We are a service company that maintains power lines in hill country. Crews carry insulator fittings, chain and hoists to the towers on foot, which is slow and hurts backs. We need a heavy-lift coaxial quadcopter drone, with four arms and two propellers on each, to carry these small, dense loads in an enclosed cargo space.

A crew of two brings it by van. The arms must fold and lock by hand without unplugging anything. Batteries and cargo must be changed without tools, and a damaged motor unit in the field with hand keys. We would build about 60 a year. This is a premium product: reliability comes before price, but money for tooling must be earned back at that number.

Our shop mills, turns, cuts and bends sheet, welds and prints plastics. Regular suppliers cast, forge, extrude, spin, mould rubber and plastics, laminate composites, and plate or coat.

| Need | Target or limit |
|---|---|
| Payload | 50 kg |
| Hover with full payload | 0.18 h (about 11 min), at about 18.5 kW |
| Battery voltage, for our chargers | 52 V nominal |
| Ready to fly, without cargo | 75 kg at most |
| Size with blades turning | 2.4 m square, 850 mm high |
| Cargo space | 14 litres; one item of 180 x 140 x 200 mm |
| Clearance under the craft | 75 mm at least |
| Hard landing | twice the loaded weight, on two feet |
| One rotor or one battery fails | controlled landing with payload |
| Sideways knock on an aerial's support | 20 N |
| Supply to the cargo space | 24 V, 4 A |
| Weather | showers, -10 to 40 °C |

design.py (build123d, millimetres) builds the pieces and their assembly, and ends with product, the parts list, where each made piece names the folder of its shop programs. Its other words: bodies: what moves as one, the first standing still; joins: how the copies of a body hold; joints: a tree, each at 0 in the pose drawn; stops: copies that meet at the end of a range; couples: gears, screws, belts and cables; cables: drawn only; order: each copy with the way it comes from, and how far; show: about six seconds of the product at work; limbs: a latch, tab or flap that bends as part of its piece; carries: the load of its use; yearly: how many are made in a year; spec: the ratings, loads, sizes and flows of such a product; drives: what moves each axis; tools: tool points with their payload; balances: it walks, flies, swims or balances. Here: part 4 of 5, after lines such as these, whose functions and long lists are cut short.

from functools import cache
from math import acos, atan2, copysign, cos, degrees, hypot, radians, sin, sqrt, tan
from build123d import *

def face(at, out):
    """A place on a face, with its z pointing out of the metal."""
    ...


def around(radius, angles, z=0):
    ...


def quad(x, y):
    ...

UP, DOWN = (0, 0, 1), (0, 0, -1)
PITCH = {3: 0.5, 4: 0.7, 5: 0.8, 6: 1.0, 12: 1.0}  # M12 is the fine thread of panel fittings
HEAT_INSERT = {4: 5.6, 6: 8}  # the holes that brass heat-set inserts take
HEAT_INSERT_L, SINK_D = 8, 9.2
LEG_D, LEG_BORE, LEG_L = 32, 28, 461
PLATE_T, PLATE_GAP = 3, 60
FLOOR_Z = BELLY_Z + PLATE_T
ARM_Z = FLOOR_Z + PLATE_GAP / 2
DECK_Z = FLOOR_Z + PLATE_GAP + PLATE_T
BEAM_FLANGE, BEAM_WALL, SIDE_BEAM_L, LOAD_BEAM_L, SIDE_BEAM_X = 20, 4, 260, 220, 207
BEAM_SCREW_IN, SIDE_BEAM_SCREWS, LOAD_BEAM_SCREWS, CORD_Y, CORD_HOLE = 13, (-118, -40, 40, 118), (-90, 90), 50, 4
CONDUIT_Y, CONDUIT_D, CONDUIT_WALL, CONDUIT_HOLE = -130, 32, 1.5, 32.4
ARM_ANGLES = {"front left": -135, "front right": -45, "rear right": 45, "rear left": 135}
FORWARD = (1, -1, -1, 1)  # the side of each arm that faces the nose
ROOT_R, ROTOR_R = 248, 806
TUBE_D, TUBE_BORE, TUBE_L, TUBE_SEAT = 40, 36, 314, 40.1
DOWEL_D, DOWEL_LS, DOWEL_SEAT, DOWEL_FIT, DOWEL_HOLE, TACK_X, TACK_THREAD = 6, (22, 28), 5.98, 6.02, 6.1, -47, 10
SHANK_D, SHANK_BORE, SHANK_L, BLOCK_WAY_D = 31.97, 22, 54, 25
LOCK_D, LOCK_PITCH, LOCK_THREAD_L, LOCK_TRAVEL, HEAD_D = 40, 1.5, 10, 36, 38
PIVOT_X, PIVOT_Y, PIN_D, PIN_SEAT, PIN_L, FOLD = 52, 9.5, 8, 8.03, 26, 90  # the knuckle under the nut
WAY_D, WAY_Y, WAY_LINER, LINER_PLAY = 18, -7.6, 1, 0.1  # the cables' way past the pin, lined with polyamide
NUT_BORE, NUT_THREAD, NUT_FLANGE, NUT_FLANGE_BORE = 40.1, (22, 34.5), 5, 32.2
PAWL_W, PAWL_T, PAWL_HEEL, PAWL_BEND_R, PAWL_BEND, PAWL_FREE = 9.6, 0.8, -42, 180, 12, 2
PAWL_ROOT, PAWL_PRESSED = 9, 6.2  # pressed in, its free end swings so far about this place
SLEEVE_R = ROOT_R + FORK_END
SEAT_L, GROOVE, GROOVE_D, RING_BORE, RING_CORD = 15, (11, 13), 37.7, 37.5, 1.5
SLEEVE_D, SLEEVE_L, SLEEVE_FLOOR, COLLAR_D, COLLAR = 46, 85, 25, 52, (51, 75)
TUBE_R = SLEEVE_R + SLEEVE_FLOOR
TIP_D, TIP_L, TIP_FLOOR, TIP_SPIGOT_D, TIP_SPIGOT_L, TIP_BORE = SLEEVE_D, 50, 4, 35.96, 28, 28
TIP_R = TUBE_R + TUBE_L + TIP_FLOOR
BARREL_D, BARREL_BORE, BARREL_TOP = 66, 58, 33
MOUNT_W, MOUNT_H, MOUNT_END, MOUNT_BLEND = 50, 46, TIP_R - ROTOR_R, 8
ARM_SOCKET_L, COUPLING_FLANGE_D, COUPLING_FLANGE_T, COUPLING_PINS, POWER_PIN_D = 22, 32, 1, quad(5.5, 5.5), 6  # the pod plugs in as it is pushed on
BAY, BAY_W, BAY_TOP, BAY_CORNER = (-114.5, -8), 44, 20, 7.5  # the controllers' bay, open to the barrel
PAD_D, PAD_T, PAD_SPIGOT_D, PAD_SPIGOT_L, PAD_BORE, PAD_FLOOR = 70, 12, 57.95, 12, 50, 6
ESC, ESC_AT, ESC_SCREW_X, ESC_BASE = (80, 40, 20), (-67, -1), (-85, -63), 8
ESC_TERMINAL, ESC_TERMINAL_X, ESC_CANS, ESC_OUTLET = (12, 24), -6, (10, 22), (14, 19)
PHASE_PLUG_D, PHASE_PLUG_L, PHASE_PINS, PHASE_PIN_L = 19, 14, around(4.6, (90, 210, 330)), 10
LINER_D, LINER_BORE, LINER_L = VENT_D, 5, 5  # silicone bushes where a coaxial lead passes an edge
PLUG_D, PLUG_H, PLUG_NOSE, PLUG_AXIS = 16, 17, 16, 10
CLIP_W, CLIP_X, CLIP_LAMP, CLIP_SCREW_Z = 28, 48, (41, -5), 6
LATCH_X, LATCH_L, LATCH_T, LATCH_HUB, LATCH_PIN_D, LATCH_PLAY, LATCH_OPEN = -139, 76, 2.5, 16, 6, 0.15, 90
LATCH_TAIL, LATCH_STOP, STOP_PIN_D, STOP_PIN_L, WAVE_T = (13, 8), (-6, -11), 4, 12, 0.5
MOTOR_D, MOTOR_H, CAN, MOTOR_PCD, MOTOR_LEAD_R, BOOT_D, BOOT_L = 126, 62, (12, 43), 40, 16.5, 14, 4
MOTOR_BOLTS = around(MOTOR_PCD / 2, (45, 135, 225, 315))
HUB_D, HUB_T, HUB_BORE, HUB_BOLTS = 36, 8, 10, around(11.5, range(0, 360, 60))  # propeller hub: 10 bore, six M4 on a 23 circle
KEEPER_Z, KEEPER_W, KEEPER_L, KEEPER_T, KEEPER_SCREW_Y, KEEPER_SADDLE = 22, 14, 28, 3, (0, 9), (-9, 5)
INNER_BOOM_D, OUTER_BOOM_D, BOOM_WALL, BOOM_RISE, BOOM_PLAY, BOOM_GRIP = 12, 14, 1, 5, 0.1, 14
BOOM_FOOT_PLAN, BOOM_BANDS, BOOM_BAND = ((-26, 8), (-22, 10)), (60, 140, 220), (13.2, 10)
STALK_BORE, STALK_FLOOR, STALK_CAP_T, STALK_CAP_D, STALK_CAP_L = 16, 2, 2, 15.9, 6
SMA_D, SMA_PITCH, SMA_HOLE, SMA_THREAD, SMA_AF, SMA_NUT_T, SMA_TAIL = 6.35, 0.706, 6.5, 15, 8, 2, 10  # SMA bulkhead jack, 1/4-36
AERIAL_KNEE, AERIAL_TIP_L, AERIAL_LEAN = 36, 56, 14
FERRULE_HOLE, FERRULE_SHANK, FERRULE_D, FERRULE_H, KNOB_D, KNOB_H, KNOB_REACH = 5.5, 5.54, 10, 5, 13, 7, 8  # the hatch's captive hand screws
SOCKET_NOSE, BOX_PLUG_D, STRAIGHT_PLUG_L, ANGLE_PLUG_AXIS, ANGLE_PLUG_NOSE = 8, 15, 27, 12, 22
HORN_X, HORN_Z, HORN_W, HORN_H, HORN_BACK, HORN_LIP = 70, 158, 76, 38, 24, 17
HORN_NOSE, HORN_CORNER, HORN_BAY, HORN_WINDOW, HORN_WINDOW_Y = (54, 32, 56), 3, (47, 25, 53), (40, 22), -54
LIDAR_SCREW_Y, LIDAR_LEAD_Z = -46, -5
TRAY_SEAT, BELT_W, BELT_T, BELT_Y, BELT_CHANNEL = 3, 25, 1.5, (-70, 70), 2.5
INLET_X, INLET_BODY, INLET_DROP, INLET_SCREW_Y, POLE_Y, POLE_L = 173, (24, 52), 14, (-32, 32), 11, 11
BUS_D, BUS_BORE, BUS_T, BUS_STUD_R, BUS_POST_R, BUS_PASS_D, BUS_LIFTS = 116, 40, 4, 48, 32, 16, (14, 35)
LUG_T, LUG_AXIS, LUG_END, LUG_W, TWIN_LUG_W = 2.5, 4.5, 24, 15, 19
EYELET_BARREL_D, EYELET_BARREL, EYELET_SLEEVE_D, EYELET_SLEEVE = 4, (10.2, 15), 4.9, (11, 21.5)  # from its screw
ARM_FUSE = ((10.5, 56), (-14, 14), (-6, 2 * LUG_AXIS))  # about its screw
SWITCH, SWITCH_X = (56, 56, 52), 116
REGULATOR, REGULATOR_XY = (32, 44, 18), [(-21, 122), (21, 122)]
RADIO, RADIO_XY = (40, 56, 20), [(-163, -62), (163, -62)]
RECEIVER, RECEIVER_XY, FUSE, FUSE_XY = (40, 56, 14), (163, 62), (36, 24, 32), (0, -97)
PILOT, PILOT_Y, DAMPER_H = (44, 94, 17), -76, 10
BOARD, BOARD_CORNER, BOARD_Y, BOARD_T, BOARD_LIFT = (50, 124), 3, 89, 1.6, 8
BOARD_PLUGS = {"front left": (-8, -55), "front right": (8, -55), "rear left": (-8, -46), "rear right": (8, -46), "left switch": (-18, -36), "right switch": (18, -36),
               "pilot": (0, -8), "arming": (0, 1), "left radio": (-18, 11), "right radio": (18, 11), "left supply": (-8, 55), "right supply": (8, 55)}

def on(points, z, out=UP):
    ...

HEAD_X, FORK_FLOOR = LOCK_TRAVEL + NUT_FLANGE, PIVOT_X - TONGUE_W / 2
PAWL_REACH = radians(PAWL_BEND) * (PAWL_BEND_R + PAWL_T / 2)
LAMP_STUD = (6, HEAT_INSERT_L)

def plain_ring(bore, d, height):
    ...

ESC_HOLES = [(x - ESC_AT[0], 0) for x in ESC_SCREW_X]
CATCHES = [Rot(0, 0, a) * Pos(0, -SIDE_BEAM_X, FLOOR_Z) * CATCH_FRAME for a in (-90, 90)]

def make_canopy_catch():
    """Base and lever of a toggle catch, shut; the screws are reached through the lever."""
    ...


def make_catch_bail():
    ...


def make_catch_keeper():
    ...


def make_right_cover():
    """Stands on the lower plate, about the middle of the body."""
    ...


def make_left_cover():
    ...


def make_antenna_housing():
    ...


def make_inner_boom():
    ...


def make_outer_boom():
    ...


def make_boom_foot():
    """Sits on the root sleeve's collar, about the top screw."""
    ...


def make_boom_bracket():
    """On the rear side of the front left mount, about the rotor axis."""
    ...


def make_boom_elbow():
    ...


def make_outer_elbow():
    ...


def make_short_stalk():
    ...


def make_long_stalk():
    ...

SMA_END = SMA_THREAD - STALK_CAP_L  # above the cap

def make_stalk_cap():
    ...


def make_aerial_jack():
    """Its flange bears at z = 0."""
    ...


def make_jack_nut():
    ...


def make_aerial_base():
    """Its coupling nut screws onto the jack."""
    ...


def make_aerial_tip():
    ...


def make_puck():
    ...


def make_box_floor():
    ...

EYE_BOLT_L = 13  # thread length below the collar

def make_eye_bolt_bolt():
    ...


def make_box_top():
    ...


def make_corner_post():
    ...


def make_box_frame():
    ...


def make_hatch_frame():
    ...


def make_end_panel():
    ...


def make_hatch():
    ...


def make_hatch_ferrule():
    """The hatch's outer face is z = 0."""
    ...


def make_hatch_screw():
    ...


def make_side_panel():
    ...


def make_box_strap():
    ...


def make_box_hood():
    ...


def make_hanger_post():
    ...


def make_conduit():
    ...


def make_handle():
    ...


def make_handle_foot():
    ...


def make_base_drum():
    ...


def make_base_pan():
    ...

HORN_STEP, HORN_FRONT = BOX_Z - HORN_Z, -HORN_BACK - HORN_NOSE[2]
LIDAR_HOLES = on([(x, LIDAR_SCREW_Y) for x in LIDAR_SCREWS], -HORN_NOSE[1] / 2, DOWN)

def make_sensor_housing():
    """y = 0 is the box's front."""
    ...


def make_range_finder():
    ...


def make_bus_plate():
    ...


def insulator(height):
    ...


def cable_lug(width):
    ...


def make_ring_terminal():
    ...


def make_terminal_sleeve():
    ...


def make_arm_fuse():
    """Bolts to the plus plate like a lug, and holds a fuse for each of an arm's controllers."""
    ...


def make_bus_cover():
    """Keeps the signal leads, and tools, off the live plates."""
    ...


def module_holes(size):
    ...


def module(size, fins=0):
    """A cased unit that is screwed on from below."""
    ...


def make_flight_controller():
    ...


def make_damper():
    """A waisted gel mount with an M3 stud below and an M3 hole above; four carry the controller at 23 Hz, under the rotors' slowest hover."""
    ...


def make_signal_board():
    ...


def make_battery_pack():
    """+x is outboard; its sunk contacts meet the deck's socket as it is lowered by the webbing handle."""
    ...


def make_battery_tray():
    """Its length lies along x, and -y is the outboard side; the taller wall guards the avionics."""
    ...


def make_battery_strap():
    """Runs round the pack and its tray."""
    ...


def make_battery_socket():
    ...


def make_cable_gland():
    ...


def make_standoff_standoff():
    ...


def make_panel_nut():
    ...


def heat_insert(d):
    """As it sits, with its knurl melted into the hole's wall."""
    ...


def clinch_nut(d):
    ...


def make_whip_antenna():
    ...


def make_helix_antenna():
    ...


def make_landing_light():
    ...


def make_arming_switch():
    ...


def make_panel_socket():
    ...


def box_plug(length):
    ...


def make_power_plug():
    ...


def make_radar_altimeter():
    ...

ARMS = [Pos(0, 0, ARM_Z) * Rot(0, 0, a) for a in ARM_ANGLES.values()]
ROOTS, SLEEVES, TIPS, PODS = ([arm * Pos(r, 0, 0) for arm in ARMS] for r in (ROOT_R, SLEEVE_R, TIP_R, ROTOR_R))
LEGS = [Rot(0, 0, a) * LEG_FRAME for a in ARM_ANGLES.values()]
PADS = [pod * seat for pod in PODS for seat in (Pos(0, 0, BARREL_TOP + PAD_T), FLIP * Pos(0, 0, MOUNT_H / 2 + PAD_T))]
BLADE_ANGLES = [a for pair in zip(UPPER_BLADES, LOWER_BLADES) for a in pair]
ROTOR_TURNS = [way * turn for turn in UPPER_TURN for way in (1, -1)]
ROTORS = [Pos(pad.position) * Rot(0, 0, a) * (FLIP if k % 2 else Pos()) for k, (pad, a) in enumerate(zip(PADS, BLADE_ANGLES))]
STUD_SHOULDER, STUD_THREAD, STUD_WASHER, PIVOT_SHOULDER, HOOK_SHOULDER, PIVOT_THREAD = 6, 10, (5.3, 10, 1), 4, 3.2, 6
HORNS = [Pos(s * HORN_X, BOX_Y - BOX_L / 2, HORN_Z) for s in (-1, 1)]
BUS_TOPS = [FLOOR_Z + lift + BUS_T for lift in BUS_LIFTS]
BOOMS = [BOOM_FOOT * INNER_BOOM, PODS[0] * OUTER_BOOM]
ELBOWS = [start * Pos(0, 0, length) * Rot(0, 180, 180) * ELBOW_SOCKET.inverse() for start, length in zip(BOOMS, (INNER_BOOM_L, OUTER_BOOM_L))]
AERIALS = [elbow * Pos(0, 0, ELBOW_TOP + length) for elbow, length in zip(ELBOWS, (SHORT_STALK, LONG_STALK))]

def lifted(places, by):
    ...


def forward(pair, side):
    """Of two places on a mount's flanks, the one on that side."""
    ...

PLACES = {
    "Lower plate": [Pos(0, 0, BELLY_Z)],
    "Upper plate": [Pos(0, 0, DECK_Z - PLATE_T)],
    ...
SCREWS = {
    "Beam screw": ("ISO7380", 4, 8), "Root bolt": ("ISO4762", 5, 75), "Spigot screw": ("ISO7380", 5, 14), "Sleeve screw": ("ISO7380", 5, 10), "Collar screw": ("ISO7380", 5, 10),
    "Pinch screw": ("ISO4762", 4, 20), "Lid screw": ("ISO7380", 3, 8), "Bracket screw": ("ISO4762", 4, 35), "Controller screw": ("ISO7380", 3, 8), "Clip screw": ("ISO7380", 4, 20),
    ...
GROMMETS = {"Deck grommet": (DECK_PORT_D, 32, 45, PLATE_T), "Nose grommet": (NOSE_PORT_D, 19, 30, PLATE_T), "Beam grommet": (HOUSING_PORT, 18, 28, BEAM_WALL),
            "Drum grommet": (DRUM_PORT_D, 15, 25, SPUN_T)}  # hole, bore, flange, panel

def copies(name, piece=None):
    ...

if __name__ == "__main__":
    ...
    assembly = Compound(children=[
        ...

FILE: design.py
        *copies("Canopy catch", make_canopy_catch()),  # Canopy catch
        *copies("Catch bail", make_catch_bail()),  # Catch bail
        *copies("Catch screw"),  # Catch screw
        *copies("Catch keeper", make_catch_keeper()),  # Catch keeper
        *copies("Keeper screw"),  # Keeper screw
        *copies("Right cover", make_right_cover()),  # Right cover
        *copies("Left cover", make_left_cover()),  # Left cover
        *copies("Cover insert", heat_insert(4)),  # Cover insert
        *copies("Cover screw"),  # Cover screw
        *copies("Antenna housing", make_antenna_housing()),  # Antenna housing
        *copies("Housing screw"),  # Housing screw
        *copies("Whip antenna", make_whip_antenna()),  # Whip antenna
        *copies("Helix antenna", make_helix_antenna()),  # Helix antenna
        *copies("Landing light", make_landing_light()),  # Landing light
        *copies("Arming switch", make_arming_switch()),  # Arming switch
        *copies("Boom foot", make_boom_foot()),  # Boom foot
        *copies("Boom foot screw"),  # Boom foot screw
        *copies("Boom bracket", make_boom_bracket()),  # Boom bracket
        *copies("Lead liner", plain_ring(LINER_BORE, LINER_D + 0.2, LINER_L)),  # Lead liner
        *copies("Inner boom", make_inner_boom()),  # Inner boom
        *copies("Boom band", plain_ring(INNER_BOOM_D, *BOOM_BAND)),  # Boom band
        *copies("Outer boom", make_outer_boom()),  # Outer boom
        *copies("Boom elbow", make_boom_elbow()),  # Boom elbow
        *copies("Outer elbow", make_outer_elbow()),  # Outer elbow
        *copies("Short stalk", make_short_stalk()),  # Short stalk
        *copies("Long stalk", make_long_stalk()),  # Long stalk
        *copies("Stalk cap", make_stalk_cap()),  # Stalk cap
        *copies("Aerial jack", make_aerial_jack()),  # Aerial jack
        *copies("Jack nut", make_jack_nut()),  # Jack nut
        *copies("Aerial base", make_aerial_base()),  # Aerial base
        *copies("Aerial tip", make_aerial_tip()),  # Aerial tip
        *copies("Satellite puck", make_puck()),  # Satellite puck
        *copies("Box floor", make_box_floor()),  # Box floor
        *copies("Eye bolt", make_eye_bolt_bolt()),  # Eye bolt
        *copies("Box top", make_box_top()),  # Box top
        *copies("Corner post", make_corner_post()),  # Corner post
        *copies("Corner screw"),  # Corner screw
        *copies("Box frame", make_box_frame()),  # Box frame
        *copies("Hatch frame", make_hatch_frame()),  # Hatch frame
        *copies("Hatch nut", clinch_nut(4)),  # Hatch nut
        *copies("End panel", make_end_panel()),  # End panel
        *copies("Panel screw"),  # Panel screw
        *copies("Hatch", make_hatch()),  # Hatch
        *copies("Hatch ferrule", make_hatch_ferrule()),  # Hatch ferrule
        *copies("Hatch screw", make_hatch_screw()),  # Hatch screw
        *copies("Side panel", make_side_panel()),  # Side panel
        *copies("Box strap", make_box_strap()),  # Box strap
        *copies("Strap screw"),  # Strap screw
        *copies("Box hood", make_box_hood()),  # Box hood
        *copies("Hanger post", make_hanger_post()),  # Hanger post
        *copies("Hanger screw"),  # Hanger screw
        *copies("Hanger bolt"),  # Hanger bolt
        *copies("Conduit", make_conduit()),  # Conduit
        *copies("Handle", make_handle()),  # Handle
        *copies("Handle foot", make_handle_foot()),  # Handle foot
        *copies("Handle screw"),  # Handle screw
        *copies("Panel socket", make_panel_socket()),  # Panel socket
        *copies("Data plug", box_plug(STRAIGHT_PLUG_L)),  # Data plug
        *copies("Power socket", make_panel_socket()),  # Power socket
        *copies("Power plug", make_power_plug()),  # Power plug
        *copies("Radar altimeter", make_radar_altimeter()),  # Radar altimeter
        *copies("Panel nut", make_panel_nut()),  # Panel nut
        *copies("Base drum", make_base_drum()),  # Base drum
        *copies("Drum screw"),  # Drum screw
        *copies("Drum nut", clinch_nut(3)),  # Drum nut
        *copies("Drum grommet"),  # Drum grommet
        *copies("Base pan", make_base_pan()),  # Base pan
        *copies("Pan screw"),  # Pan screw
        *copies("Sensor housing", make_sensor_housing()),  # Sensor housing
        *copies("Sensor housing screw"),  # Sensor housing screw
        *copies("Range finder", make_range_finder()),  # Range finder
        *copies("Range finder screw"),  # Range finder screw
        *copies("Bus plate", make_bus_plate()),  # Bus plate
        *copies("Short insulator", insulator(BUS_LIFTS[0])),  # Short insulator
        *copies("Long insulator", insulator(BUS_LIFTS[1])),  # Long insulator
        *copies("Insulator screw"),  # Insulator screw
        *copies("Cable lug", cable_lug(LUG_W)),  # Cable lug
        *copies("Ring terminal", make_ring_terminal()),  # Ring terminal
        *copies("Terminal sleeve", make_terminal_sleeve()),  # Terminal sleeve
        *copies("Twin lug", cable_lug(TWIN_LUG_W)),  # Twin lug
        *copies("Arm fuse", make_arm_fuse()),  # Arm fuse
        *copies("Lug screw"),  # Lug screw
        *copies("Lug nut", clinch_nut(6)),  # Lug nut
        *copies("Bus cover", make_bus_cover()),  # Bus cover
        *copies("Bus cover insert", heat_insert(4)),  # Bus cover insert
        *copies("Bus cover screw"),  # Bus cover screw
        *copies("Main switch", module(SWITCH, fins=9)),  # Main switch
        *copies("Regulator", module(REGULATOR, fins=5)),  # Regulator
        *copies("Data radio", module(RADIO, fins=7)),  # Data radio
        *copies("Command radio", module(RADIO)),  # Command radio
        *copies("Satellite receiver", module(RECEIVER)),  # Satellite receiver
        *copies("Payload supply", module(FUSE)),  # Payload supply
        *copies("Module screw"),  # Module screw
        *copies("Cable gland", make_cable_gland()),  # Cable gland
        *copies("Gland nut", make_panel_nut()),  # Gland nut
        *copies("Deck grommet"),  # Deck grommet
        *copies("Nose grommet"),  # Nose grommet
        *copies("Beam grommet"),  # Beam grommet
        *copies("Damper", make_damper()),  # Damper
        *copies("Flight controller", make_flight_controller()),  # Flight controller
        *copies("Flight controller screw"),  # Flight controller screw
        *copies("Board standoff", make_standoff_standoff()),  # Board standoff
        *copies("Signal board", make_signal_board()),  # Signal board
        *copies("Board screw"),  # Board screw
        *copies("Battery tray", make_battery_tray()),  # Battery tray
        *copies("Tray screw"),  # Tray screw
        *copies("Battery pack", make_battery_pack()),  # Battery pack
        *copies("Battery strap", make_battery_strap()),  # Battery strap
        *copies("Battery socket", make_battery_socket()),  # Battery socket
        *copies("Socket screw"),  # Socket screw
    ])


# ---------------------------------------------------------------- the product
BLACK, GLOSS, GREY, BOX_GREY, BRIGHT = "#17171a anodised", "#0e0e10 plastic", "#4b4a4f plastic", "#2b2a2f paint", "aluminium"
CARBON, STEEL = "#232326 plastic", "stainless steel"
AL, HARD_AL, SHEET_AL, PROFILE_AL = "aluminium 6061-T6", "aluminium 7075-T6", "aluminium 5052-H32", "aluminium 6063-T6"
MADE = {
    (AL, BLACK): ["Lower plate", "Upper plate", "Spacer", "Root block", "Tip sleeve", "Motor mount", "Mount lid", "Motor pad", "Leg socket", "Antenna housing", "Boom foot",
                  "Boom bracket", "Box floor", "Hanger post", "Conduit", "Handle", "Handle foot", "Propeller cap"],
    (AL, BRIGHT): ["Crush insert", "Propeller adapter", "Leg band", "Short stalk", "Long stalk", "Stalk cap", "Sensor housing"],
    (HARD_AL, BLACK): ["Root spigot", "Root sleeve", "Outer boom", "Box top"],
    (HARD_AL, BRIGHT): ["Inner boom"],
    ("stainless steel 420", STEEL): ["Lock nut", "Latch lever"],
    ("stainless steel 420", "blackened steel"): ["Fold hook"],
    ("stainless spring steel 301", STEEL): ["Lock pawl"],
    (PROFILE_AL, BLACK): ["Side beam", "Load beam", "Corner post"],
    (SHEET_AL, BLACK): ["Box frame", "Hatch frame"],
    (SHEET_AL, BOX_GREY): ["End panel", "Hatch", "Side panel"],
    (SHEET_AL, BRIGHT): ["Box strap", "Base drum", "Base pan"],
    ("copper", "copper"): ["Bus plate"],
    ("ASA", GREY): ["Canopy", "Vent hood", "Right cover", "Left cover"],
    ("ASA", GLOSS): ["Box hood", "Nose clip", "Battery tray", "Boom elbow", "Outer elbow"],
    ("ABS V0", GLOSS): ["Bus cover"],
    ("rubber EPDM", "black rubber"): ["Foot"],
    ("foam", "black rubber"): ["Canopy gasket"],
    ("FR4", "green plastic"): ["Signal board"],
}


def thread(male, d, place, length, pitch=None):
    return {"male": male, "d": d, "pitch": pitch or PITCH[d], "from": list(place.position), "to": list((place * Pos(0, 0, -length)).position)}


def holes(d, places, length):
    return [thread(False, d, place, length) for place in places]


def stud(d, length, pitch=None):
    return [thread(True, d, Pos(), length, pitch)]


def bought(name, material, finish, grams, threads=()):
    return {"bought": name, "material": material, "finish": finish, "grams": grams, **({"threads": list(threads)} if threads else {})}


def cased(name, size, finish, grams):
    return bought(name, AL, finish, grams, holes(3, on(module_holes(size), 0, DOWN), 7))


def hard_dowel(d, length):
    return bought(f"hardened dowel pin {d} m6 x {length}, stainless C1, ISO 8734", "stainless steel 420", STEEL, round(0.006 * d * d * length, 1))


def brass_insert(d):
    return bought(f"brass heat-set insert M{d} x {HEAT_INSERT_L}, for a {HEAT_INSERT[d]} hole", "brass", "brass", round(0.035 * d * d, 1), holes(d, [Pos()], HEAT_INSERT_L))


MOTOR = "brushless outrunner motor 126 x 62, 80 KV, 52 V, 70 A, 130 A peak, 36 slots, 42 poles, two sealed 6902 bearings"
EYELET = "crimp ring terminal M6, blue, 1.5-2.5 mm2"
AERIAL = "hinged rod antenna 2.4 GHz with friction elbow, SMA plug"
CATCH_NAME, HAND_SCREW = "stainless toggle catch 50 x 18 with wire bail, 300 N", "captive panel screw M4 with knurled knob and press-in ferrule"
COUPLING = "blind-mate connector, four 6 mm poles 150 A, eight signal poles and a coaxial one, keyed"
POWER_M12, DATA_M12 = "M12, T-coded, 4 poles, 60 V 12 A, IP67", "M12, A-coded, 8 poles, 30 V 2 A, IP67"
SOCKET_THREADS = stud(12, 11) + holes(12, [Pos(0, 0, SOCKET_NOSE)], 7)
BOUGHT = {
    "Hinge pin": hard_dowel(PIN_D, PIN_L),
    "Upper dowel": hard_dowel(DOWEL_D, DOWEL_LS[0]),
    "Lower dowel": hard_dowel(DOWEL_D, DOWEL_LS[1]),
    "Latch stop": hard_dowel(STOP_PIN_D, STOP_PIN_L),
    "Lock seal": {"bought": f"ORING {RING_BORE}x{RING_CORD}"},
    "Latch washer": bought("stainless disc spring DIN 2093 A, 12.5 x 6.2 x 0.7, 660 N", "stainless spring steel 301", STEEL, 0.5),
    "Hook washer": {"bought": "DIN137 M6", "finish": STEEL},
    "Hook seat": {"bought": "ISO7089 M5", "finish": STEEL},
    "Post nut": {"bought": "ISO10511 M4", "finish": STEEL},
    "Bus cover insert": brass_insert(4),
    "Cover insert": brass_insert(4),
    "Strobe insert": brass_insert(LAMP_STUD[0]),
    "Stud washer": {"bought": "ISO7089 M5", "finish": STEEL},
    "Hatch nut": {"bought": "CLINCH M4"},
    "Drum nut": {"bought": "CLINCH M3"},
    "Lug nut": {"bought": "CLINCH M6"},
    "Lead liner": bought(f"silicone cable sleeve {LINER_BORE} x {LINER_D + 0.2}, cut to {LINER_L}", "silicone", "black rubber", 0.1),
    "Panel nut": {"bought": "ISO4035 M12x1", "finish": STEEL},
    "Cable gland": {"bought": "GLAND M12", "finish": GLOSS},
    "Gland nut": {"bought": "ISO4035 M12x1.5", "finish": "blackened steel"},
    "Latch pivot": bought(f"low-head shoulder screw 6 x {PIVOT_SHOULDER:g}, M5", "stainless steel 303", STEEL, 4, stud(5, PIVOT_THREAD)),
    "Hook pivot": bought(f"low-head shoulder screw 6 x {HOOK_SHOULDER:g}, M5", "stainless steel 303", STEEL, 4, stud(5, PIVOT_THREAD)),
    "Spigot liner": bought(f"polyamide tube {SHANK_BORE} x {SHANK_BORE - 2 * WAY_LINER}, cut to {SHANK_L + FORK_FLOOR:g} and cross-drilled, ends rounded", "PA6", "white plastic", 7),
    "Way liner": bought(f"polyamide tube {WAY_D} x {WAY_D - 2 * WAY_LINER}, cut to {SLEEVE_FLOOR}, ends rounded", "PA6", "white plastic", 1.5),
    "Leg plug": bought(f"ribbed end plug for a round tube {LEG_D} x 2", "PA6", GLOSS, 8),
    "Boom band": bought(f"heat-shrink sleeve for {INNER_BOOM_D} mm, cut to {BOOM_BAND[1]}", "TPE", GLOSS, 0.3),
    "Eye bolt": bought("eye bolt M6, 75 kg, stainless A2", "stainless steel 304", STEEL, 45, stud(6, EYE_BOLT_L)),
    "Hatch ferrule": bought(HAND_SCREW, "stainless steel 303", STEEL, 2.5),
    "Hatch screw": bought(HAND_SCREW, "stainless steel 303", "blackened steel", 6, stud(4, KNOB_REACH)),
    "Canopy catch": bought(CATCH_NAME, "stainless steel 304", "blackened steel", 26),
    "Catch bail": bought(CATCH_NAME, "stainless steel 304", "blackened steel", 5),
    "Catch keeper": bought("stainless keeper for a toggle catch, tapped M3", "stainless steel 304", "blackened steel", 12, holes(3, on([(0, y) for y in KEEPER_SCREW_Y], KEEPER_T), KEEPER_T)),
    "Latch stud": bought(f"low-head shoulder screw 6 x {STUD_SHOULDER}, M5", "stainless steel 303", STEEL, 5, stud(5, STUD_THREAD)),
    "Arm tube": bought(f"woven carbon fibre tube {TUBE_D} x {TUBE_BORE}, cut to {TUBE_L} and cross-drilled", "carbon fibre", CARBON, 125),
    "Leg tube": bought(f"woven carbon fibre tube {LEG_D} x {LEG_BORE}, cut to {LEG_L} and cross-drilled", "carbon fibre", CARBON, 135),
    "Anticlockwise propeller": bought("carbon fibre propeller 39 x 13 inch, anticlockwise", "carbon fibre", CARBON, 380),
    "Clockwise propeller": bought("carbon fibre propeller 39 x 13 inch, clockwise", "carbon fibre", CARBON, 380),
    "Motor base": bought(MOTOR, AL, GLOSS, 150, holes(5, on(MOTOR_BOLTS, 0, DOWN), 9.5)),
    "Motor core": bought(MOTOR, "electrical steel M270-35A", "steel", 420),
    "Motor winding": bought(MOTOR, "copper", "copper", 230),
    "Bearing outer ring": bought(MOTOR, "bearing steel 100Cr6", "steel", 11),
    "Bearing inner ring": bought(MOTOR, "bearing steel 100Cr6", "steel", 6),
    "Motor shaft": bought(MOTOR, "stainless steel 420", "steel", 65),
    "Motor circlip": bought(MOTOR, "spring steel", "blackened steel", 1),
    "Motor magnets": bought(MOTOR, "neodymium", "steel", 110),
    "Motor flux ring": bought(MOTOR, "mild steel S235", "zinc steel", 144),
    "Motor bell": bought(MOTOR, AL, GLOSS, 134, holes(4, on(HUB_BOLTS, MOTOR_H), 13)),
    "Speed controller": bought("brushless speed controller 14S 60 V 120 A, 200 A peak, open frame, coated, with 12 V lamp output", AL, "#7d1f1f paint", 140, holes(3, on(ESC_HOLES, 0), 7)),
    "Phase plug": bought("keyed motor plug, three 6 mm bullet contacts for 8 AWG, 150 A", "PA6", GLOSS, 18),
    "Lamp plug": bought("keyed, latching two-pole angle plug 12 V 2 A", "PA6", GLOSS, 7),
    "Arm socket": bought(f"socket of a {COUPLING}", "PA6-GF30", GLOSS, 32),
    "Pod plug": bought(f"plug of a {COUPLING}", "PA6-GF30", GLOSS, 26),
    "Strobe": bought("navigation strobe, LED, 12 V 1 W, M6 stud", AL, STEEL, 9, stud(*LAMP_STUD)),
    "Whip antenna": bought("whip antenna 900 MHz, M12 stud with coaxial pigtail", "TPE", GLOSS, 45, stud(12, 8)),
    "Helix antenna": bought("helix GNSS antenna, M12 stud with coaxial pigtail", "PC", GLOSS, 25, stud(12, 8)),
    "Aerial jack": bought(f"SMA bulkhead jack with {SMA_THREAD} mm thread, crimped on 2.5 mm coaxial lead", "brass", "brass", 4,
                          [thread(True, SMA_D, Pos(0, 0, SMA_THREAD), SMA_THREAD, SMA_PITCH)]),
    "Jack nut": bought("SMA panel nut 1/4-36", "brass", "brass", 0.4, [thread(False, SMA_D, Pos(0, 0, SMA_NUT_T), SMA_NUT_T, SMA_PITCH)]),
    "Aerial base": bought(AERIAL, "PC", GLOSS, 10, [thread(False, SMA_D, Pos(0, 0, SMA_END), SMA_END - SMA_NUT_T - 0.5, SMA_PITCH)]),
    "Aerial tip": bought(AERIAL, "TPE", GLOSS, 5),
    "Satellite puck": bought("GNSS receiver with patch antenna, 5 V 0.5 W, on adhesive pad", "ASA", CARBON, 55),
    "Landing light": bought("landing light, LED, 5 V 2 W, M12 stud", AL, BOX_GREY, 18, stud(12, 11)),
    "Arming switch": bought("key switch 12 mm, two poles, three positions, 24 V 2 A, IP67", AL, "#c0281e paint", 14, stud(12, 11)),
    "Panel socket": bought(f"circular panel socket {DATA_M12}", AL, STEEL, 9, SOCKET_THREADS),
    "Data plug": bought(f"moulded straight plug {DATA_M12}", "TPU", GLOSS, 12, stud(12, 6)),
    "Power socket": bought(f"circular panel socket {POWER_M12}", AL, BLACK, 9, SOCKET_THREADS),
    "Power plug": bought(f"moulded angle plug {POWER_M12}", "TPU", GLOSS, 14, stud(12, 6)),
    "Radar altimeter": bought("radar altimeter 60 GHz, 5 V 1 W, M12 stud", "PC", GLOSS, 25, stud(12, 10)),
    "Range finder": bought("three-beam laser range sensor, 5 V 1 W", "PC", GLOSS, 60, holes(3, lifted(LIDAR_HOLES, (HORN_BAY[1] - HORN_NOSE[1]) / 2), 6.5)),
    "Short insulator": bought(f"standoff insulator M4 x {BUS_LIFTS[0]}", "PBT-GF30 V0", "#a3231b plastic", 4, holes(4, on([(0, 0)], BUS_LIFTS[0]) + on([(0, 0)], 0, DOWN), 6)),
    "Long insulator": bought(f"standoff insulator M4 x {BUS_LIFTS[1]}", "PBT-GF30 V0", "#a3231b plastic", 8, holes(4, on([(0, 0)], BUS_LIFTS[1]) + on([(0, 0)], 0, DOWN), 6)),
    "Cable lug": bought("tinned copper tube lug 25 mm2, M6", "copper", "zinc steel", 11),
    "Ring terminal": bought(EYELET, "copper", "zinc steel", 1.1),
    "Terminal sleeve": bought(EYELET, "PVC", "#2456a6 plastic", 0.1),
    "Twin lug": bought("tinned copper lug for two 4 AWG leads, M6", "copper", "zinc steel", 16),
    "Arm fuse": bought("bolt-on holder with two MIDI fuses 150 A 70 V, breaking 2.5 kA, M6", "PBT-GF30 V0", GLOSS, 42),
    "Main switch": cased("solid-state main switch 60 V 400 A, 600 A peak, with precharge, fuse, current sensor and switched, fused 5 A auxiliary output", SWITCH, "#303a46 paint", 260),
    "Regulator": cased("step-down regulator 60 V to 5.3 V 6 A", REGULATOR, "#2456a6 paint", 45),
    "Data radio": cased("data link radio 2.4 GHz, two antennas, 5 V 3 W", RADIO, BRIGHT, 70),
    "Command radio": cased("command radio 900 MHz with stop output, 5 V 2 W", RADIO, BRIGHT, 60),
    "Satellite receiver": cased("GNSS receiver, 5 V 0.5 W", RECEIVER, BRIGHT, 40),
    "Payload supply": cased("fused step-down converter 60 V to 24 V 5 A", FUSE, "#2456a6 paint", 60),
    "Flight controller": bought("flight controller on its carrier, three inertial units, current-limited ports, 5 V 3 W", AL, "#e0661a paint", 75),
    "Damper": bought("silicone gel mount 10 x 10 M3, 0.4 N/mm, stud and tapped hole", "silicone", "black rubber", 2, stud(3, 5) + holes(3, [Pos(0, 0, DAMPER_H)], 6)),
    "Board standoff": bought(f"male-female hexagon standoff M3 x {BOARD_LIFT} + 6, 5.5 across flats, brass", "brass", "brass", 1.78,
                             [thread(True, 3, Pos(0, 0, -0.75), 5.25), *holes(3, [Pos(0, 0, BOARD_LIFT)], 6)]),
    "Battery pack": bought("high-rate lithium polymer battery pack 14S 51.8 V 40 Ah, 10 milliohm, in a hard case with protection, thermistor, handle and blind-mate contacts", "PC", "#35404d plastic", 11000),
    "Battery strap": bought(f"hook-and-loop battery strap {BELT_W} wide", "fabric", "#b3261e plastic", 18),
    "Battery socket": bought("keyed blind-mate anti-spark battery socket with floating pins, two poles, 400 A, 700 A peak", "PA6", "#e3b81e plastic", 70),
}
DARK_SCREWS = ("Pinch screw", "Lid screw", "Bracket screw", "Controller screw", "Clip screw", "Boom foot screw", "Panel screw", "Corner screw", "Propeller screw", "Hook post", "Catch screw")
PIECES = {name: {"folder": name.lower().replace(" ", "_"), "material": material, "finish": finish} for (material, finish), names in MADE.items() for name in names}
PIECES |= {name: {"bought": f"{standard} M{d}x{length}", "finish": "blackened steel" if name in DARK_SCREWS else STEEL} for name, (standard, d, length) in SCREWS.items()}
PIECES |= {name: bought(f"rubber grommet for a {hole} mm hole, {hole} x {bore}, {panel} mm panel", "rubber", "black rubber", round(hole ** 2 / 180, 1)) | {"flexible": True}
           for name, (hole, bore, _, panel) in GROMMETS.items()}
PIECES |= BOUGHT
PIECES["Lock pawl"]["flexible"] = True
PIECES["Root sleeve"]["threads"] = [thread(True, LOCK_D, face((0, 0, 0), (-1, 0, 0)), LOCK_THREAD_L, LOCK_PITCH)]
PIECES["Lock nut"]["threads"] = [thread(False, LOCK_D, face((NUT_THREAD[1], 0, 0), (1, 0, 0)), NUT_THREAD[1] - NUT_THREAD[0], LOCK_PITCH)]


def named(name, k=0, shares=1):
    """The copies of a piece, or the k-th of so many equal shares of them."""
    count = len(PLACES[name]) // shares
    return [f"{name}-{k * count + i + 1}" for i in range(count)]


def one(name, k=0):
    return f"{name}-{k + 1}"


def place_of(copy):
    name, _, number = copy.rpartition("-")
    return PLACES[name][int(number) - 1]


def way(frame, along=UP):
    return [round(v, 6) for v in (frame * Pos(*along)).position - frame.position]


def propeller_of(m):
    return one("Anticlockwise propeller" if ROTOR_TURNS[m] > 0 else "Clockwise propeller", ROTOR_TURNS[:m].count(ROTOR_TURNS[m]))


CORNERS = list(ARM_ANGLES)
ARM_BODIES = [f"{corner} arm" for corner in CORNERS]
ROTOR_NAMES = [f"{corner} {level} rotor" for corner in CORNERS for level in ("upper", "lower")]
AERIAL_NAMES = ["inner aerial", "outer aerial"]
STATOR_PARTS = ("Motor base", "Motor core", "Motor winding", "Bearing outer ring")
ROTOR_PARTS = ("Motor bell", "Motor flux ring", "Motor magnets", "Motor shaft", "Motor circlip", "Bearing inner ring")
ARM_PARTS = ("Root sleeve", "Lock seal", "Arm tube", "Crush insert", "Tip sleeve", "Sleeve screw", "Motor mount", "Pinch screw", "Mount lid", "Lid screw", "Speed controller", "Phase plug",
             "Clock screw", "Nose clip", "Clip screw", "Strobe insert", "Strobe", "Latch pivot", "Latch washer", "Latch stop", "Stud washer", "Latch stud",
             "Way liner", "Hook seat", "Hook washer", "Hook pivot", "Arm socket", "Pod plug", "Controller screw", "Lamp plug", "Motor pad", "Pad screw", "Motor screw", *STATOR_PARTS)
BOOM_PARTS = ("Boom foot", "Boom foot screw", "Boom bracket", "Bracket screw", "Lead liner", "Inner boom", "Boom band", "Outer boom", "Boom elbow", "Outer elbow", "Short stalk",
              "Long stalk", "Stalk cap", "Aerial jack", "Jack nut", "Aerial base", "Satellite puck")
BODIES = {"frame": named("Lower plate")}
for k, corner in enumerate(CORNERS):
    extras = [one("Collar screw", k - 1)] if k else [copy for name in BOOM_PARTS for copy in named(name)]
    BODIES[ARM_BODIES[k]] = [copy for name in ARM_PARTS for copy in named(name, k, 4)] + extras
    BODIES[f"{corner} nut"], BODIES[f"{corner} lever"], BODIES[f"{corner} hook"] = [one("Lock nut", k)], [one("Latch lever", k)], [one("Fold hook", k)]
for m, rotor in enumerate(ROTOR_NAMES):
    BODIES[rotor] = [copy for name in (*ROTOR_PARTS, "Propeller adapter", "Propeller cap", "Propeller screw", "Cap screw") for copy in named(name, m, 8)] + [propeller_of(m)]
BODIES |= {aerial: [one("Aerial tip", k)] for k, aerial in enumerate(AERIAL_NAMES)}

# The blades are turned along their arms before these fold; the front left arm goes first, since it carries the booms.
LOCK_OPEN = -360 * LOCK_TRAVEL / LOCK_PITCH  # the nut is off its thread after six turns and slides the rest of the way
STOWED = {rotor: (ARM_ANGLES[CORNERS[m // 2]] - BLADE_ANGLES[m] + 90) % 180 - 90 for m, rotor in enumerate(ROTOR_NAMES)}
JOINTS, LIMBS, STOPS, COUPLES = [], [], [], []
for k, (corner, side) in enumerate(zip(CORNERS, FORWARD)):
    pawl, pressed = PLACES["Lock pawl"][k], {f"{corner} pawl": PAWL_PRESSED}
    LIMBS += [{"name": f"{corner} pawl", "of": one("Lock pawl", k), "box": [[PAWL_ROOT, -PAWL_W, -1], [PAWL_REACH + 1, PAWL_W, PAWL_W]],
               "at": list((pawl * Pos(PAWL_ROOT, 0, PAWL_T / 2)).position), "axis": way(pawl, (0, 1, 0)), "range": [0, PAWL_PRESSED]}]
    first = {"front left pawl": PAWL_PRESSED, "front left lock.turn": LOCK_OPEN, "front left fold": FOLD} if corner == "rear left" else {}
    JOINTS += [
        {"name": f"{corner} lock", "type": "turn-slide", "on": "frame", "moves": f"{corner} nut", "at": list(SLEEVES[k].position), "axis": way(ARMS[k], (1, 0, 0)),
         "range": {"slide": [-LOCK_TRAVEL, 0], "turn": [LOCK_OPEN, 0]}, "after": pressed, "holds_by": [one("Lock pawl", k), one("Lock nut", k)]},
        {"name": f"{corner} fold", "type": "hinge", "on": "frame", "moves": ARM_BODIES[k], "at": list((ROOTS[k] * Pos(PIVOT_X, PIVOT_Y)).position), "axis": list(UP), "range": [0, FOLD],
         "after": {**pressed, f"{corner} lock.turn": LOCK_OPEN, **STOWED, **first}, "holds_by": [one("Lock nut", k), one("Root sleeve", k)]},
        {"name": f"{corner} hook", "type": "hinge", "on": ARM_BODIES[k], "moves": f"{corner} hook", "at": list(PLACES["Fold hook"][k].position), "axis": list(UP),
         "holds_by": [one("Hook washer", k), one("Fold hook", k)]},
        {"name": f"{corner} latch", "type": "hinge", "on": ARM_BODIES[k], "moves": f"{corner} lever", "at": list(PLACES["Latch lever"][k].position), "axis": way(ARMS[k], (0, 1, 0)),
         "range": [0, LATCH_OPEN], "holds_by": [one("Latch washer", 2 * k), one("Latch lever", k)]}]
    COUPLES += [{"follows": f"{corner} lock.slide", "drive": f"{corner} lock.turn", "ratio": LOCK_PITCH / 360, "between": [one("Lock nut", k), one("Root sleeve", k)]}]
    STOPS += [{"joint": f"{corner} {joint}", "at": end, "between": [one(a, k), one(b, k)]} for joint, end, a, b in (
        ("lock.slide", 0, "Lock nut", "Root spigot"), ("lock.slide", -LOCK_TRAVEL, "Lock nut", "Root block"), ("fold", 0, "Root sleeve", "Root spigot"), ("fold", FOLD, "Root sleeve", "Root spigot"),
        ("latch", 0, "Latch lever", "Latch stud"), ("latch", LATCH_OPEN, "Latch lever", "Latch stop"))]
JOINTS += [{"name": rotor, "type": "hinge", "on": ARM_BODIES[m // 2], "moves": rotor, "at": list((ROTORS[m] * Pos(0, 0, MOTOR_H / 2)).position), "axis": list(UP)} for m, rotor in enumerate(ROTOR_NAMES)]
JOINTS += [{"name": aerial, "type": "hinge", "on": ARM_BODIES[0], "moves": aerial, "at": list(PLACES["Aerial tip"][k].position), "axis": way(AERIALS[k], (0, -1, 0)),
            "range": [-AERIAL_LEAN, 90 - AERIAL_LEAN], "holds_by": [one("Aerial base", k), one("Aerial tip", k)]} for k, aerial in enumerate(AERIAL_NAMES)]

# Every metal thread but the lock nuts' (greased), the hatch's and the connectors' gets medium thread locker, which no join names
JOINS = [["Canopy gasket-1", "Upper plate-1", "glue"], ["Vent hood-1", "Canopy-1", "glue"], ["Conduit-1", "Box top-1", "glue"], ["Satellite puck-1", "Motor mount-1", "glue"], ["Inner boom-1", "Boom foot-1", "glue"],
         ["Outer boom-1", "Boom bracket-1", "glue"], ["Inner boom-1", "Boom elbow-1", "glue"], ["Outer boom-1", "Outer elbow-1", "glue"], ["Short stalk-1", "Boom elbow-1", "glue"],
         ["Long stalk-1", "Outer elbow-1", "glue"], ["Stalk cap-1", "Short stalk-1", "glue"], ["Stalk cap-2", "Long stalk-1", "glue"]]
for k, cover in enumerate(("Right cover-1", "Left cover-1", "Right cover-2", "Left cover-2")):
    JOINS += [[one("Arm tube", k), other, "glue"] for other in (one("Root sleeve", k), one("Tip sleeve", k), *named("Crush insert", k, 4))]
    JOINS += [[one(a, k), one(b, k), how] for a, b, how in (
        ("Hinge pin", "Root spigot", "glue"), ("Lock pawl", "Root spigot", "glue"), ("Spigot liner", "Root spigot", "glue"), ("Way liner", "Root sleeve", "glue"), ("Upper dowel", "Root block", "press"),
        ("Lower dowel", "Root block", "press"), ("Arm socket", "Tip sleeve", "glue"), ("Pod plug", "Motor mount", "glue"), ("Pod plug", "Arm socket", "press"),
        ("Latch stop", "Motor mount", "press"), ("Motor mount", "Tip sleeve", "clamp"), ("Leg plug", "Leg tube", "press"), ("Foot", "Leg tube", "press"), ("Strobe insert", "Nose clip", "press"))]
    JOINS += [[strip, one("Leg socket", k), "clamp"] for strip in named("Leg band", k, 4)]
    JOINS += [[plug, esc, "press"] for plug, esc in zip(named("Phase plug", k, 4), named("Speed controller", k, 4))]
    JOINS += [[one("Lamp plug", k), forward(named("Speed controller", k, 4), FORWARD[k]), "press"]]
    JOINS += [[insert, cover, "press"] for insert in named("Cover insert", (1, 0, 3, 2)[k], 4)]
    JOINS += [[one("Battery strap", k), one("Battery pack", k // 2), "tie"]]
JOINS += [[copy, host, "press"] for pressed, host in (
    (named("Hatch nut"), "Hatch frame-1"), (named("Hatch ferrule"), "Hatch-1"), (named("Drum nut"), "Base drum-1"), (named("Lug nut", 0, 2), "Bus plate-1"),
    (named("Lug nut", 1, 2), "Bus plate-2"), (named("Bus cover insert"), "Bus cover-1"), (named("Boom band"), "Inner boom-1"), (["Lead liner-1"], "Motor mount-1"),
    (["Lead liner-2"], "Boom foot-1")) for copy in pressed]
JOINS += [[pack, socket, "press"] for pack, socket in zip(named("Battery pack"), named("Battery socket"))]


# Order of assembly
def put(what, along, travel):
    return [{"put": [what] if isinstance(what, str) else what, "from": list(along), "travel": travel}]


def steer(what, *moves):
    """What leaves its place by several straight moves, each a direction and a length."""
    return [{"put": [what] if isinstance(what, str) else what, "path": [[round(length * v, 3) for v in along] for along, length in moves]}]


def fit(what, travel=None):
    """Copies that come in along their own z, a step for each direction."""
    by_way = {}
    for copy in named(what) if isinstance(what, str) else what:
        by_way.setdefault(tuple(way(place_of(copy))), []).append(copy)
    return [step for along, group in by_way.items() for step in put(group, along, travel or SCREWS[group[0].rpartition("-")[0]][2] + 2)]


def group(name, first, steps, along, travel):
    return [{"group": name, "steps": [{"put": first}, *steps]}, *put(f"@{name}", along, travel)]


def motor_steps(m):
    unit = [copy for name in STATOR_PARTS + ROTOR_PARTS for copy in named(name, m, 8)]
    return group(f"motor {m + 1}", unit, put(one("Motor pad", m), way(PADS[m], DOWN), 20) + fit(named("Motor screw", m, 8)), way(PADS[m]), 30)


def pod_steps(k):
    """The pod is wired through its open barrel and bay; its lid goes on last, and comes off with the motors in place."""
    out, back = way(ARMS[k], (1, 0, 0)), way(ARMS[k], (-1, 0, 0))
    steps = put(one("Pod plug", k), back, 45) + put(named("Speed controller", k, 4), DOWN, 50) + fit(named("Controller screw", k, 4)) + fit([one("Latch stop", k)], 12)
    if k == 0:
        steps += fit(["Lead liner-1"], 10) + put("Boom bracket-1", way(ARMS[0], (0, -1, 0)), 20) + fit("Bracket screw") + put("Satellite puck-1", UP, 20)
    steps += group(f"clip {k + 1}", [one("Nose clip", k)], fit([one("Strobe insert", k)], 10), out, 20) + fit([one("Clip screw", k)]) + fit([one("Strobe", k)], 14)
    for m, along in ((2 * k, UP), (2 * k + 1, DOWN)):
        steps += steer(one("Phase plug", m), (out, 24), (along, 50)) + motor_steps(m)
    steps += fit(named("Pad screw", k, 4)) + fit([one("Lamp plug", k)], 12) + steer(one("Mount lid", k), (back, 3), (DOWN, 6), (back, 140)) + fit(named("Lid screw", k, 4))
    return group(f"pod {k + 1}", [one("Motor mount", k)], steps, out, 40)


def arm_steps(k):
    out, back, side = way(ARMS[k], (1, 0, 0)), way(ARMS[k], (-1, 0, 0)), way(ARMS[k], (0, FORWARD[k], 0))
    (root_insert, tip_insert), (inner_washer, outer_washer) = named("Crush insert", k, 4), named("Latch washer", k, 4)
    steps = put(root_insert, back, 65) + put(tip_insert, out, 65) + put(one("Root sleeve", k), back, 65) + put(one("Tip sleeve", k), out, 60) + fit(named("Sleeve screw", k, 4))
    steps += fit([one("Collar screw", k - 1)]) if k else group("boom foot", ["Boom foot-1"], fit(["Lead liner-2"], 10), UP, 20) + fit("Boom foot screw")
    steps += put(one("Way liner", k), back, 45) + put(one("Arm socket", k), out, 30) + put(one("Lock seal", k), back, 30)
    for name in ("Hook seat", "Fold hook", "Hook washer", "Hook pivot"):
        steps += put(one(name, k), DOWN, 14)
    steps += group(f"spigot {k + 1}", [one("Root spigot", k)], put(one("Spigot liner", k), back, 105), back, 30) + put(one("Hinge pin", k), UP, 40)
    steps += put(one("Lock nut", k), back, 140) + put(one("Lock pawl", k), back, 100) + put(one("Root block", k), back, 70) + fit([one("Upper dowel", k), one("Lower dowel", k)], 25)
    steps += fit(named("Spigot screw", k, 4)) + pod_steps(k) + fit([one("Clock screw", k)]) + fit(named("Pinch screw", k, 4), 40)
    steps += fit([one("Stud washer", k)], 10)
    steps += put(inner_washer, side, 10) + put(one("Latch lever", k), side, 10) + put(outer_washer, side, 10) + fit([one("Latch pivot", k)], 14) + fit([one("Latch stud", k)], 18)
    return group(f"arm {k + 1}", [one("Arm tube", k)], steps, UP, 80) + fit([one("Tack screw", k)])


def leg_steps(k):
    down, (upper, lower) = way(LEGS[k], DOWN), named("Leg band", k, 4)
    steps = put(upper, down, 50) + put(lower, down, 20) + put(one("Leg tube", k), down, 70) + fit(named("Leg screw", k, 4)) + fit(named("Band screw", k, 4))
    steps += put(one("Leg plug", k), down, 20) + put(one("Foot", k), down, 60)
    return group(f"leg {k + 1}", [one("Leg socket", k)], steps, DOWN, 15)


def aerial_steps(k, tube, corner, upright):
    steps = fit([tube], 20) + ([] if k else [{"put": named("Boom band"), "in_place": "threaded"}]) + put(corner, way(BOOMS[k]), 20) + fit([upright], 15)
    steps += group(f"cap {k + 1}", [one("Stalk cap", k)], put(one("Aerial jack", k), DOWN, 20) + fit([one("Jack nut", k)], 12), UP, 22)
    return steps + put([one("Aerial base", k), one("Aerial tip", k)], UP, 12)

def box_steps():
    steps = fit("Eye bolt", 15) + put(named("Corner post"), UP, 20) + fit(named("Corner screw", 0, 2), 30)
    for k in range(2):
        steps += group(f"side {k + 1}", [one("Side panel", k)], fit([one("Box strap", k)], 10) + fit(named("Strap screw", k, 2)), UP, 210)
    steps += group("front", ["Box frame-1"], put("End panel-1", (0, 1, 0), 10) + fit("Panel screw"), UP, 210)
    steps += group("back", ["Hatch frame-1"], fit("Hatch nut", 10), UP, 210)
    hood = group("hood", ["Box hood-1"], fit(["Power socket-1"], 14) + fit(["Panel nut-1"], 14), UP, 40)
    top = fit(["Power socket-2"], 14) + hood + fit("Hanger post", 40) + fit("Hanger screw") + fit(["Panel socket-1"], 14) + fit("Handle foot", 10) + fit("Handle", 10) + fit("Handle screw")
    steps += group("top", ["Box top-1"], top, UP, 20) + fit(named("Corner screw", 1, 2))
    steps += group("drum", ["Base drum-1"], fit("Drum nut", 10) + fit("Drum grommet", 10), DOWN, 20) + fit("Drum screw")
    pan = fit(["Panel socket-2"], 14) + fit(["Panel nut-2"], 14) + fit("Radar altimeter", 14) + fit(["Panel nut-3"], 14)
    for k in range(2):
        steps += group(f"sensor {k + 1}", [one("Sensor housing", k)], put(one("Range finder", k), (0, -1, 0), 60) + fit(named("Range finder screw", k, 2)), (0, -1, 0), 30)
    steps += fit("Sensor housing screw", 36) + group("pan", ["Base pan-1"], pan, DOWN, 25) + fit("Pan screw") + fit("Conduit", 310)
    hand_screws = [step for pair in zip(named("Hatch ferrule"), named("Hatch screw")) for step in put(list(pair), (0, 1, 0), 12)]
    steps += group("hatch", ["Hatch-1"], hand_screws, (0, 1, 0), 14) + fit("Power plug", 10) + fit("Data plug", 10)
    return group("box", ["Box floor-1"], steps, DOWN, 15)


ORDER = [{"put": ["Lower plate-1"]}] + fit("Cable gland", 12) + fit("Gland nut", 10) + fit("Hook post") + fit("Post nut", 10)
ORDER += fit("Short insulator", 10) + fit("Long insulator", 10) + fit(named("Insulator screw", 0, 2))
for k, lugs in enumerate((named("Cable lug"), named("Arm fuse"))):
    ORDER += group(f"bus {k + 1}", [one("Bus plate", k)], fit(named("Lug nut", k, 2), 10), UP, 40) + fit(named("Insulator screw", 2 + k, 4))
    ORDER += fit(lugs + named("Twin lug", k, 2) + [one("Ring terminal", k), one("Terminal sleeve", k)], 10) + fit(named("Lug screw", k, 2))
ORDER += group("bus cover", ["Bus cover-1"], fit("Bus cover insert", 10), UP, 60) + fit("Bus cover screw")
for name in ("Main switch", "Regulator", "Data radio", "Command radio", "Satellite receiver", "Payload supply", "Load beam", "Side beam", "Spacer"):
    ORDER += fit(name, 65)
ORDER += fit("Module screw") + fit(named("Beam screw", 0, 2)) + [step for k in range(4) for step in arm_steps(k)] + fit("Upper plate", 60) + fit(named("Beam screw", 1, 2))
ORDER += [step for k in range(4) for step in leg_steps(k)] + fit("Root bolt") + fit("Deck grommet", 10) + fit("Nose grommet", 10) + fit("Beam grommet", 10)
for k, fittings in enumerate((["Whip antenna-1", "Landing light-1"], ["Helix antenna-1", "Arming switch-1"])):
    ORDER += group(f"antenna {k + 1}", [one("Antenna housing", k)], fit(fittings, 14), UP, 85)
ORDER += fit("Housing screw")
for k, cover in enumerate(("Left cover-1", "Right cover-1", "Left cover-2", "Right cover-2")):
    ORDER += group(f"cover {k + 1}", [cover], fit(named("Cover insert", k, 4), 10), UP, 110)
ORDER += fit("Cover screw") + box_steps() + fit("Hanger bolt") + fit("Damper", 8) + fit("Flight controller", 20) + fit("Flight controller screw") + fit("Board standoff", 8) + fit("Signal board", 20)
ORDER += fit("Board screw") + fit("Battery socket", 20) + fit("Socket screw") + fit("Canopy gasket", 60) + fit("Battery tray", 25) + fit("Tray screw")
ORDER += fit("Battery pack", 130) + [{"put": named("Battery strap"), "in_place": "tied"}]
ORDER += group("canopy", ["Canopy-1"], fit("Catch keeper", 10) + fit("Keeper screw") + fit("Vent hood", 10), UP, 170)
for k in range(2):
    ORDER += steer([one("Canopy catch", k), one("Catch bail", k)], (UP, 4), (way(CATCHES[k]), 20)) + fit(named("Catch screw", k, 2), 12)
ORDER += aerial_steps(0, "Inner boom-1", "Boom elbow-1", "Short stalk-1") + aerial_steps(1, "Outer boom-1", "Outer elbow-1", "Long stalk-1") + fit("Propeller adapter", 10)
ORDER += [step for m in range(8) for step in put(propeller_of(m), way(ROTORS[m]), 12)] + fit("Propeller cap", 10) + fit("Propeller screw") + fit("Cap screw")


# Supply rails and leads but for the strobes' leads, the inner coaxial lead and the two payload cables:
#   52 V: two 14S 40 Ah packs, each through its socket (400 A) and two 4 AWG leads a pole to its main switch (400 A), and on to the bus plates, minus below, plus above.
#         A pack gives 180 A in loaded hover, which warms it by 20 K in a flight, and 490 A for seconds at full thrust (3,500 rpm, 1.8 times the loaded weight).
#   52 V: from the bus, through a 150 A fuse, one 8 AWG pair to each of the eight speed controllers (each draws 45 A in hover, 125 A at most), by way of the pod's plug;
#         from each controller three 8 AWG leads to its motor (70 A in hover, 130 A at most).
#   12 V 0.1 A: from a controller in each pod to its strobe.  24 V 5 A: from the fused payload supply to the box's power socket, which no data plug fits, and on to one like it in the box's ceiling.
#   5 V: two 6 A regulators on the main switches' auxiliary outputs, each with its own 5 A fuse; the load is 2.9 A in all. One pair of diodes on the signal board
#         feeds only the flight controller and the throttle buffer (0.7 A). Another feeds three fused branches: command radio (0.4 A on 1 A), data radio (0.6 A on 1.5 A)
#         and the controller's ports (1.3 A on 2.5 A) for receivers, range finders, altimeter and landing light. The controller reads both packs' current.
#   Throttle: flight controller, buffer on the signal board, one four-core lead to each pod.  The motors have no brakes or encoders.
#   Key switch: off cuts the auxiliary outputs too, standby runs the avionics, and on enables the buffer and both main switches through two contacts in parallel.
#         In flight the controller holds that line itself, so that a broken contact stops nothing. The rotors start only by radio, once the crew stands clear.
#   Stop: the button on the remote control drives the command radio's stop output, which cuts all eight throttles at the buffer whatever the controller does.
#   Through knuckles, arms, booms and the drum's wall the leads run in braided sleeving, tied at both ends, which is not drawn
BEND = 3.2  # least radius of a bend, in diameters
RED_LEAD, BLACK_LEAD, GREY_LEAD = "#b3261e rubber", "black rubber", "#8d8d92 rubber"
WORLD, UNDER_DECK, BOARD_TOP, PILOT_TOP = Pos(), DECK_Z - PLATE_T - 6.5, DECK_Z + BOARD_LIFT + BOARD_T, DECK_Z + DAMPER_H + PILOT[2]
LUG_Z, LUG_R = [top + LUG_AXIS for top in BUS_TOPS], BUS_STUD_R + LUG_END
EYELET_LEAD = [(x, 0, EYELET_BARREL_D / 2) for x in (EYELET_BARREL[1], -FUSE_XY[1] - FUSE[1] / 2 - BUS_STUD_R)]  # from the barrel to the payload supply
TERMINAL_X, SOCKET_BACK = ESC_AT[0] + ESC_TERMINAL_X - ESC_TERMINAL[0] / 2, TIP_SPIGOT_L - ARM_SOCKET_L
# Each arm's leads bow aside, away from the spacer, and give the 30 that folding takes; an elastic cord draws them back as the arm is spread
BOW_R, SLACK = 143, [48 * way for way in (-1, 1, -1, 1)]


def via(frame, *points, body="frame"):
    return [(body, (frame * Pos(*point)).position) for point in points]


def cable(d, finish, corners):
    """A lead through these corners, each of them rounded."""
    points = [point for _, point in corners]
    ways = [(b - a).normalized() for a, b in zip(points, points[1:])]
    through = [(corners[0][0], points[0], ways[0])]
    for (body, point), before, after in zip(corners[1:], ways, ways[1:]):
        turn = acos(max(-1, min(1, before.dot(after))))
        reach = max(BEND * d * tan(turn / 2), 2 * (turn > 0.01))
        through += [(body, point - before * reach, before), (body, point + after * reach, after)]
    through.append((corners[-1][0], points[-1], ways[-1]))
    kept = [b for a, b in zip([None, *through], through) if a is None or (b[1] - a[1]).dot(a[2]) > 0.5 or b is through[-1]]
    return {"d": d, "finish": finish, "through": [[body, [round(v, 2) for v in point], [round(v, 4) for v in along]] for body, point, along in kept]}


def along_arm(k, y, z):
    """From the root block, past the hinge pin and through the tube to the socket at its tip."""
    inside = via(ARMS[k], (180, y, z), (ROOT_R + 15, y, z), (ROOT_R + FORK_FLOOR, y - 2.7, z), (ROOT_R + PIVOT_X, y - 5.4, z))
    return inside + via(ARMS[k], (SLEEVE_R - 2, y + WAY_Y, z), (TUBE_R + 2, y + WAY_Y, z), (TUBE_R + 20, y - 2, z), (TUBE_R + 50, y, z), (TIP_R + SOCKET_BACK, y, z), body=ARM_BODIES[k])


def through_deck(angle, height, radius=11, reach=80):
    """Down the port in the deck and outward under it."""
    return via(Rot(0, 0, angle), (radius, 0, height), (radius, 0, UNDER_DECK), (reach, 0, UNDER_DECK))


def from_board(plug, angle, rise, **how):
    x, y = BOARD_PLUGS[plug]
    return via(WORLD, (x, y + BOARD_Y, BOARD_TOP), (x, y + BOARD_Y, BOARD_TOP + rise)) + through_deck(angle, BOARD_TOP + rise, **how)


def from_pilot(x, drop, angle, **how):
    return via(WORLD, (x, PILOT_Y + PILOT[1] / 2 - 10, PILOT_TOP - drop)) + through_deck(angle, PILOT_TOP - drop, **how)


def up_to_pilot(x, y, low, rise, end):
    return via(WORLD, (x, y, low), (x, y, PILOT_TOP + rise), (x, end, PILOT_TOP + rise), (x, end, PILOT_TOP))


def down_stalk(k):
    return via(AERIALS[k], (0, 0, -STALK_CAP_L - SMA_TAIL), body=ARM_BODIES[0]) + via(ELBOWS[k], (0, 0, 0), body=ARM_BODIES[0])


def into_switch(s, side):
    """From under the deck into a main switch's front or back."""
    x, y, z = s * (SWITCH_X - 4), side * (SWITCH[1] / 2 + 20), FLOOR_Z + 33
    return via(WORLD, (x, y, UNDER_DECK), (x, y, z), (x, side * SWITCH[1] / 2, z))


CABLES = []
for k, (corner, side) in enumerate(zip(CORNERS, FORWARD)):
    arm, pod = ARM_BODIES[k], PODS[k]
    for y, z in quad(3.2, 3.2):
        level, start = LUG_Z[z > 0] - ARM_Z, BUS_STUD_R + ARM_FUSE[0][1] if z > 0 else LUG_R
        finish = RED_LEAD if z > 0 else BLACK_LEAD
        CABLES.append(cable(6, finish, via(ARMS[k], (start, y, level), (117, y, level), (BOW_R, y + SLACK[k], (level + z) / 2)) + along_arm(k, y, z)))
        CABLES.append(cable(6, finish, via(pod, (BAY[0], 2 * y, z), (TERMINAL_X, 2 * y, z), body=arm)))
    CABLES.append(cable(3, GREY_LEAD, from_board(corner, ARM_ANGLES[corner], 14 + 4 * k) + via(ARMS[k], (BOW_R, SLACK[k], 18)) + along_arm(k, 0, 0)))
    tie = (ARMS[k] * Pos(BOW_R, 0.85 * SLACK[k], 0)).position
    CABLES.append(cable(3, BLACK_LEAD, via(WORLD, tie, *((copysign(x, tie.X), copysign(CORD_Y, tie.Y), ARM_Z) for x in (SIDE_BEAM_X - 12, SIDE_BEAM_X)))))
    for s, boot in ((-1, BARREL_TOP + PAD_T - BOOT_L), (1, BOOT_L - MOUNT_H / 2 - PAD_T)):
        CABLES.append(cable(2, GREY_LEAD, via(pod, (BAY[0], 4 * s, -9), (TERMINAL_X, 6 * s, -9), body=arm)))
        for a, b, _ in around(3.6, (0, 120, 240)):
            x, z = MOTOR_LEAD_R + a, ESC_AT[1] + s * a
            CABLES.append(cable(6, BLACK_LEAD, via(pod, (ESC_AT[0] + ESC[0] / 2 + PHASE_PLUG_L, s * (BAY_W - ESC[2]) / 2 + b, z), (x, b, z), (x, b, boot), body=arm)))
    x, z = CLIP_LAMP
    CABLES.append(cable(7, BLACK_LEAD, via(PLACES["Lamp plug"][k], (PLUG_NOSE, 0, PLUG_AXIS), body=arm)
                        + via(pod, (-5, side * 38, z - 3), (x, side * 38, z), (x, side * (LAMP_STUD[1] - CLIP_W / 2), z), body=arm)))
for s, hand in ((-1, "left"), (1, "right")):
    for pole, finish, z in zip((-1, 1), (BLACK_LEAD, RED_LEAD), LUG_Z):
        for twin in (-4.75, 4.75):
            x, y, turn = s * INLET_X, s * pole * POLE_Y + twin, DECK_Z - INLET_DROP - 29
            CABLES.append(cable(9, finish, via(WORLD, (x, y, DECK_Z - INLET_DROP), (x, y, turn), (s * (SWITCH_X + SWITCH[0] / 2), y, turn))))
            CABLES.append(cable(9, finish, via(WORLD, (s * (SWITCH_X - SWITCH[0] / 2), twin, z), (s * LUG_R, twin, z))))
        start, y, end, low = s * (102 + 2 * pole), 82 + 2 * pole, s * (21 + 2 * pole), FLOOR_Z + 6
        CABLES.append(cable(2.5, finish, via(WORLD, (start, SWITCH[1] / 2, low), (start, y, low), (end, y, low), (end, REGULATOR_XY[0][1] - REGULATOR[1] / 2, low))))
    x, y = s * 30, REGULATOR_XY[0][1] - 10
    CABLES.append(cable(3, RED_LEAD, from_board(f"{hand} supply", 90 - 16 * s, 38 + 2 * s, radius=12, reach=60) + via(WORLD, (x, y, UNDER_DECK), (x, y, FLOOR_Z + REGULATOR[2]))))
    CABLES.append(cable(3, GREY_LEAD, from_board(f"{hand} switch", 90 - 58 * s, 31, radius=11.5) + into_switch(s, 1)))
    CABLES.append(cable(3, GREY_LEAD, from_pilot(19 * s, 4, -90 + 55 * s, radius=11.5) + into_switch(s, -1)))
    x, y = RADIO_XY[s > 0]
    CABLES.append(cable(3, GREY_LEAD, from_pilot(14 * s, 4, -90 + 68 * s, radius=12) + via(WORLD, (x, y + 12, UNDER_DECK), (x, y + 12, FLOOR_Z + RADIO[2]))))
    x, y = x - 12 * s, y - 8
    CABLES.append(cable(3, RED_LEAD, from_board(f"{hand} radio", -90 + 61 * s, 34, radius=8) + via(WORLD, (x, y, UNDER_DECK), (x, y, FLOOR_Z + RADIO[2]))))
    level = HORN_Z + LIDAR_LEAD_Z
    sensor = via(HORNS[s > 0], (0, HORN_FRONT + HORN_BAY[2], LIDAR_LEAD_Z)) + via(WORLD, (s * HORN_X, CONDUIT_Y + 3, level), (s * 30, CONDUIT_Y + 3, level - 6))
    CABLES.append(cable(3, GREY_LEAD, sensor + up_to_pilot(4 * s, CONDUIT_Y + 2, level - 6, 14, -107)))
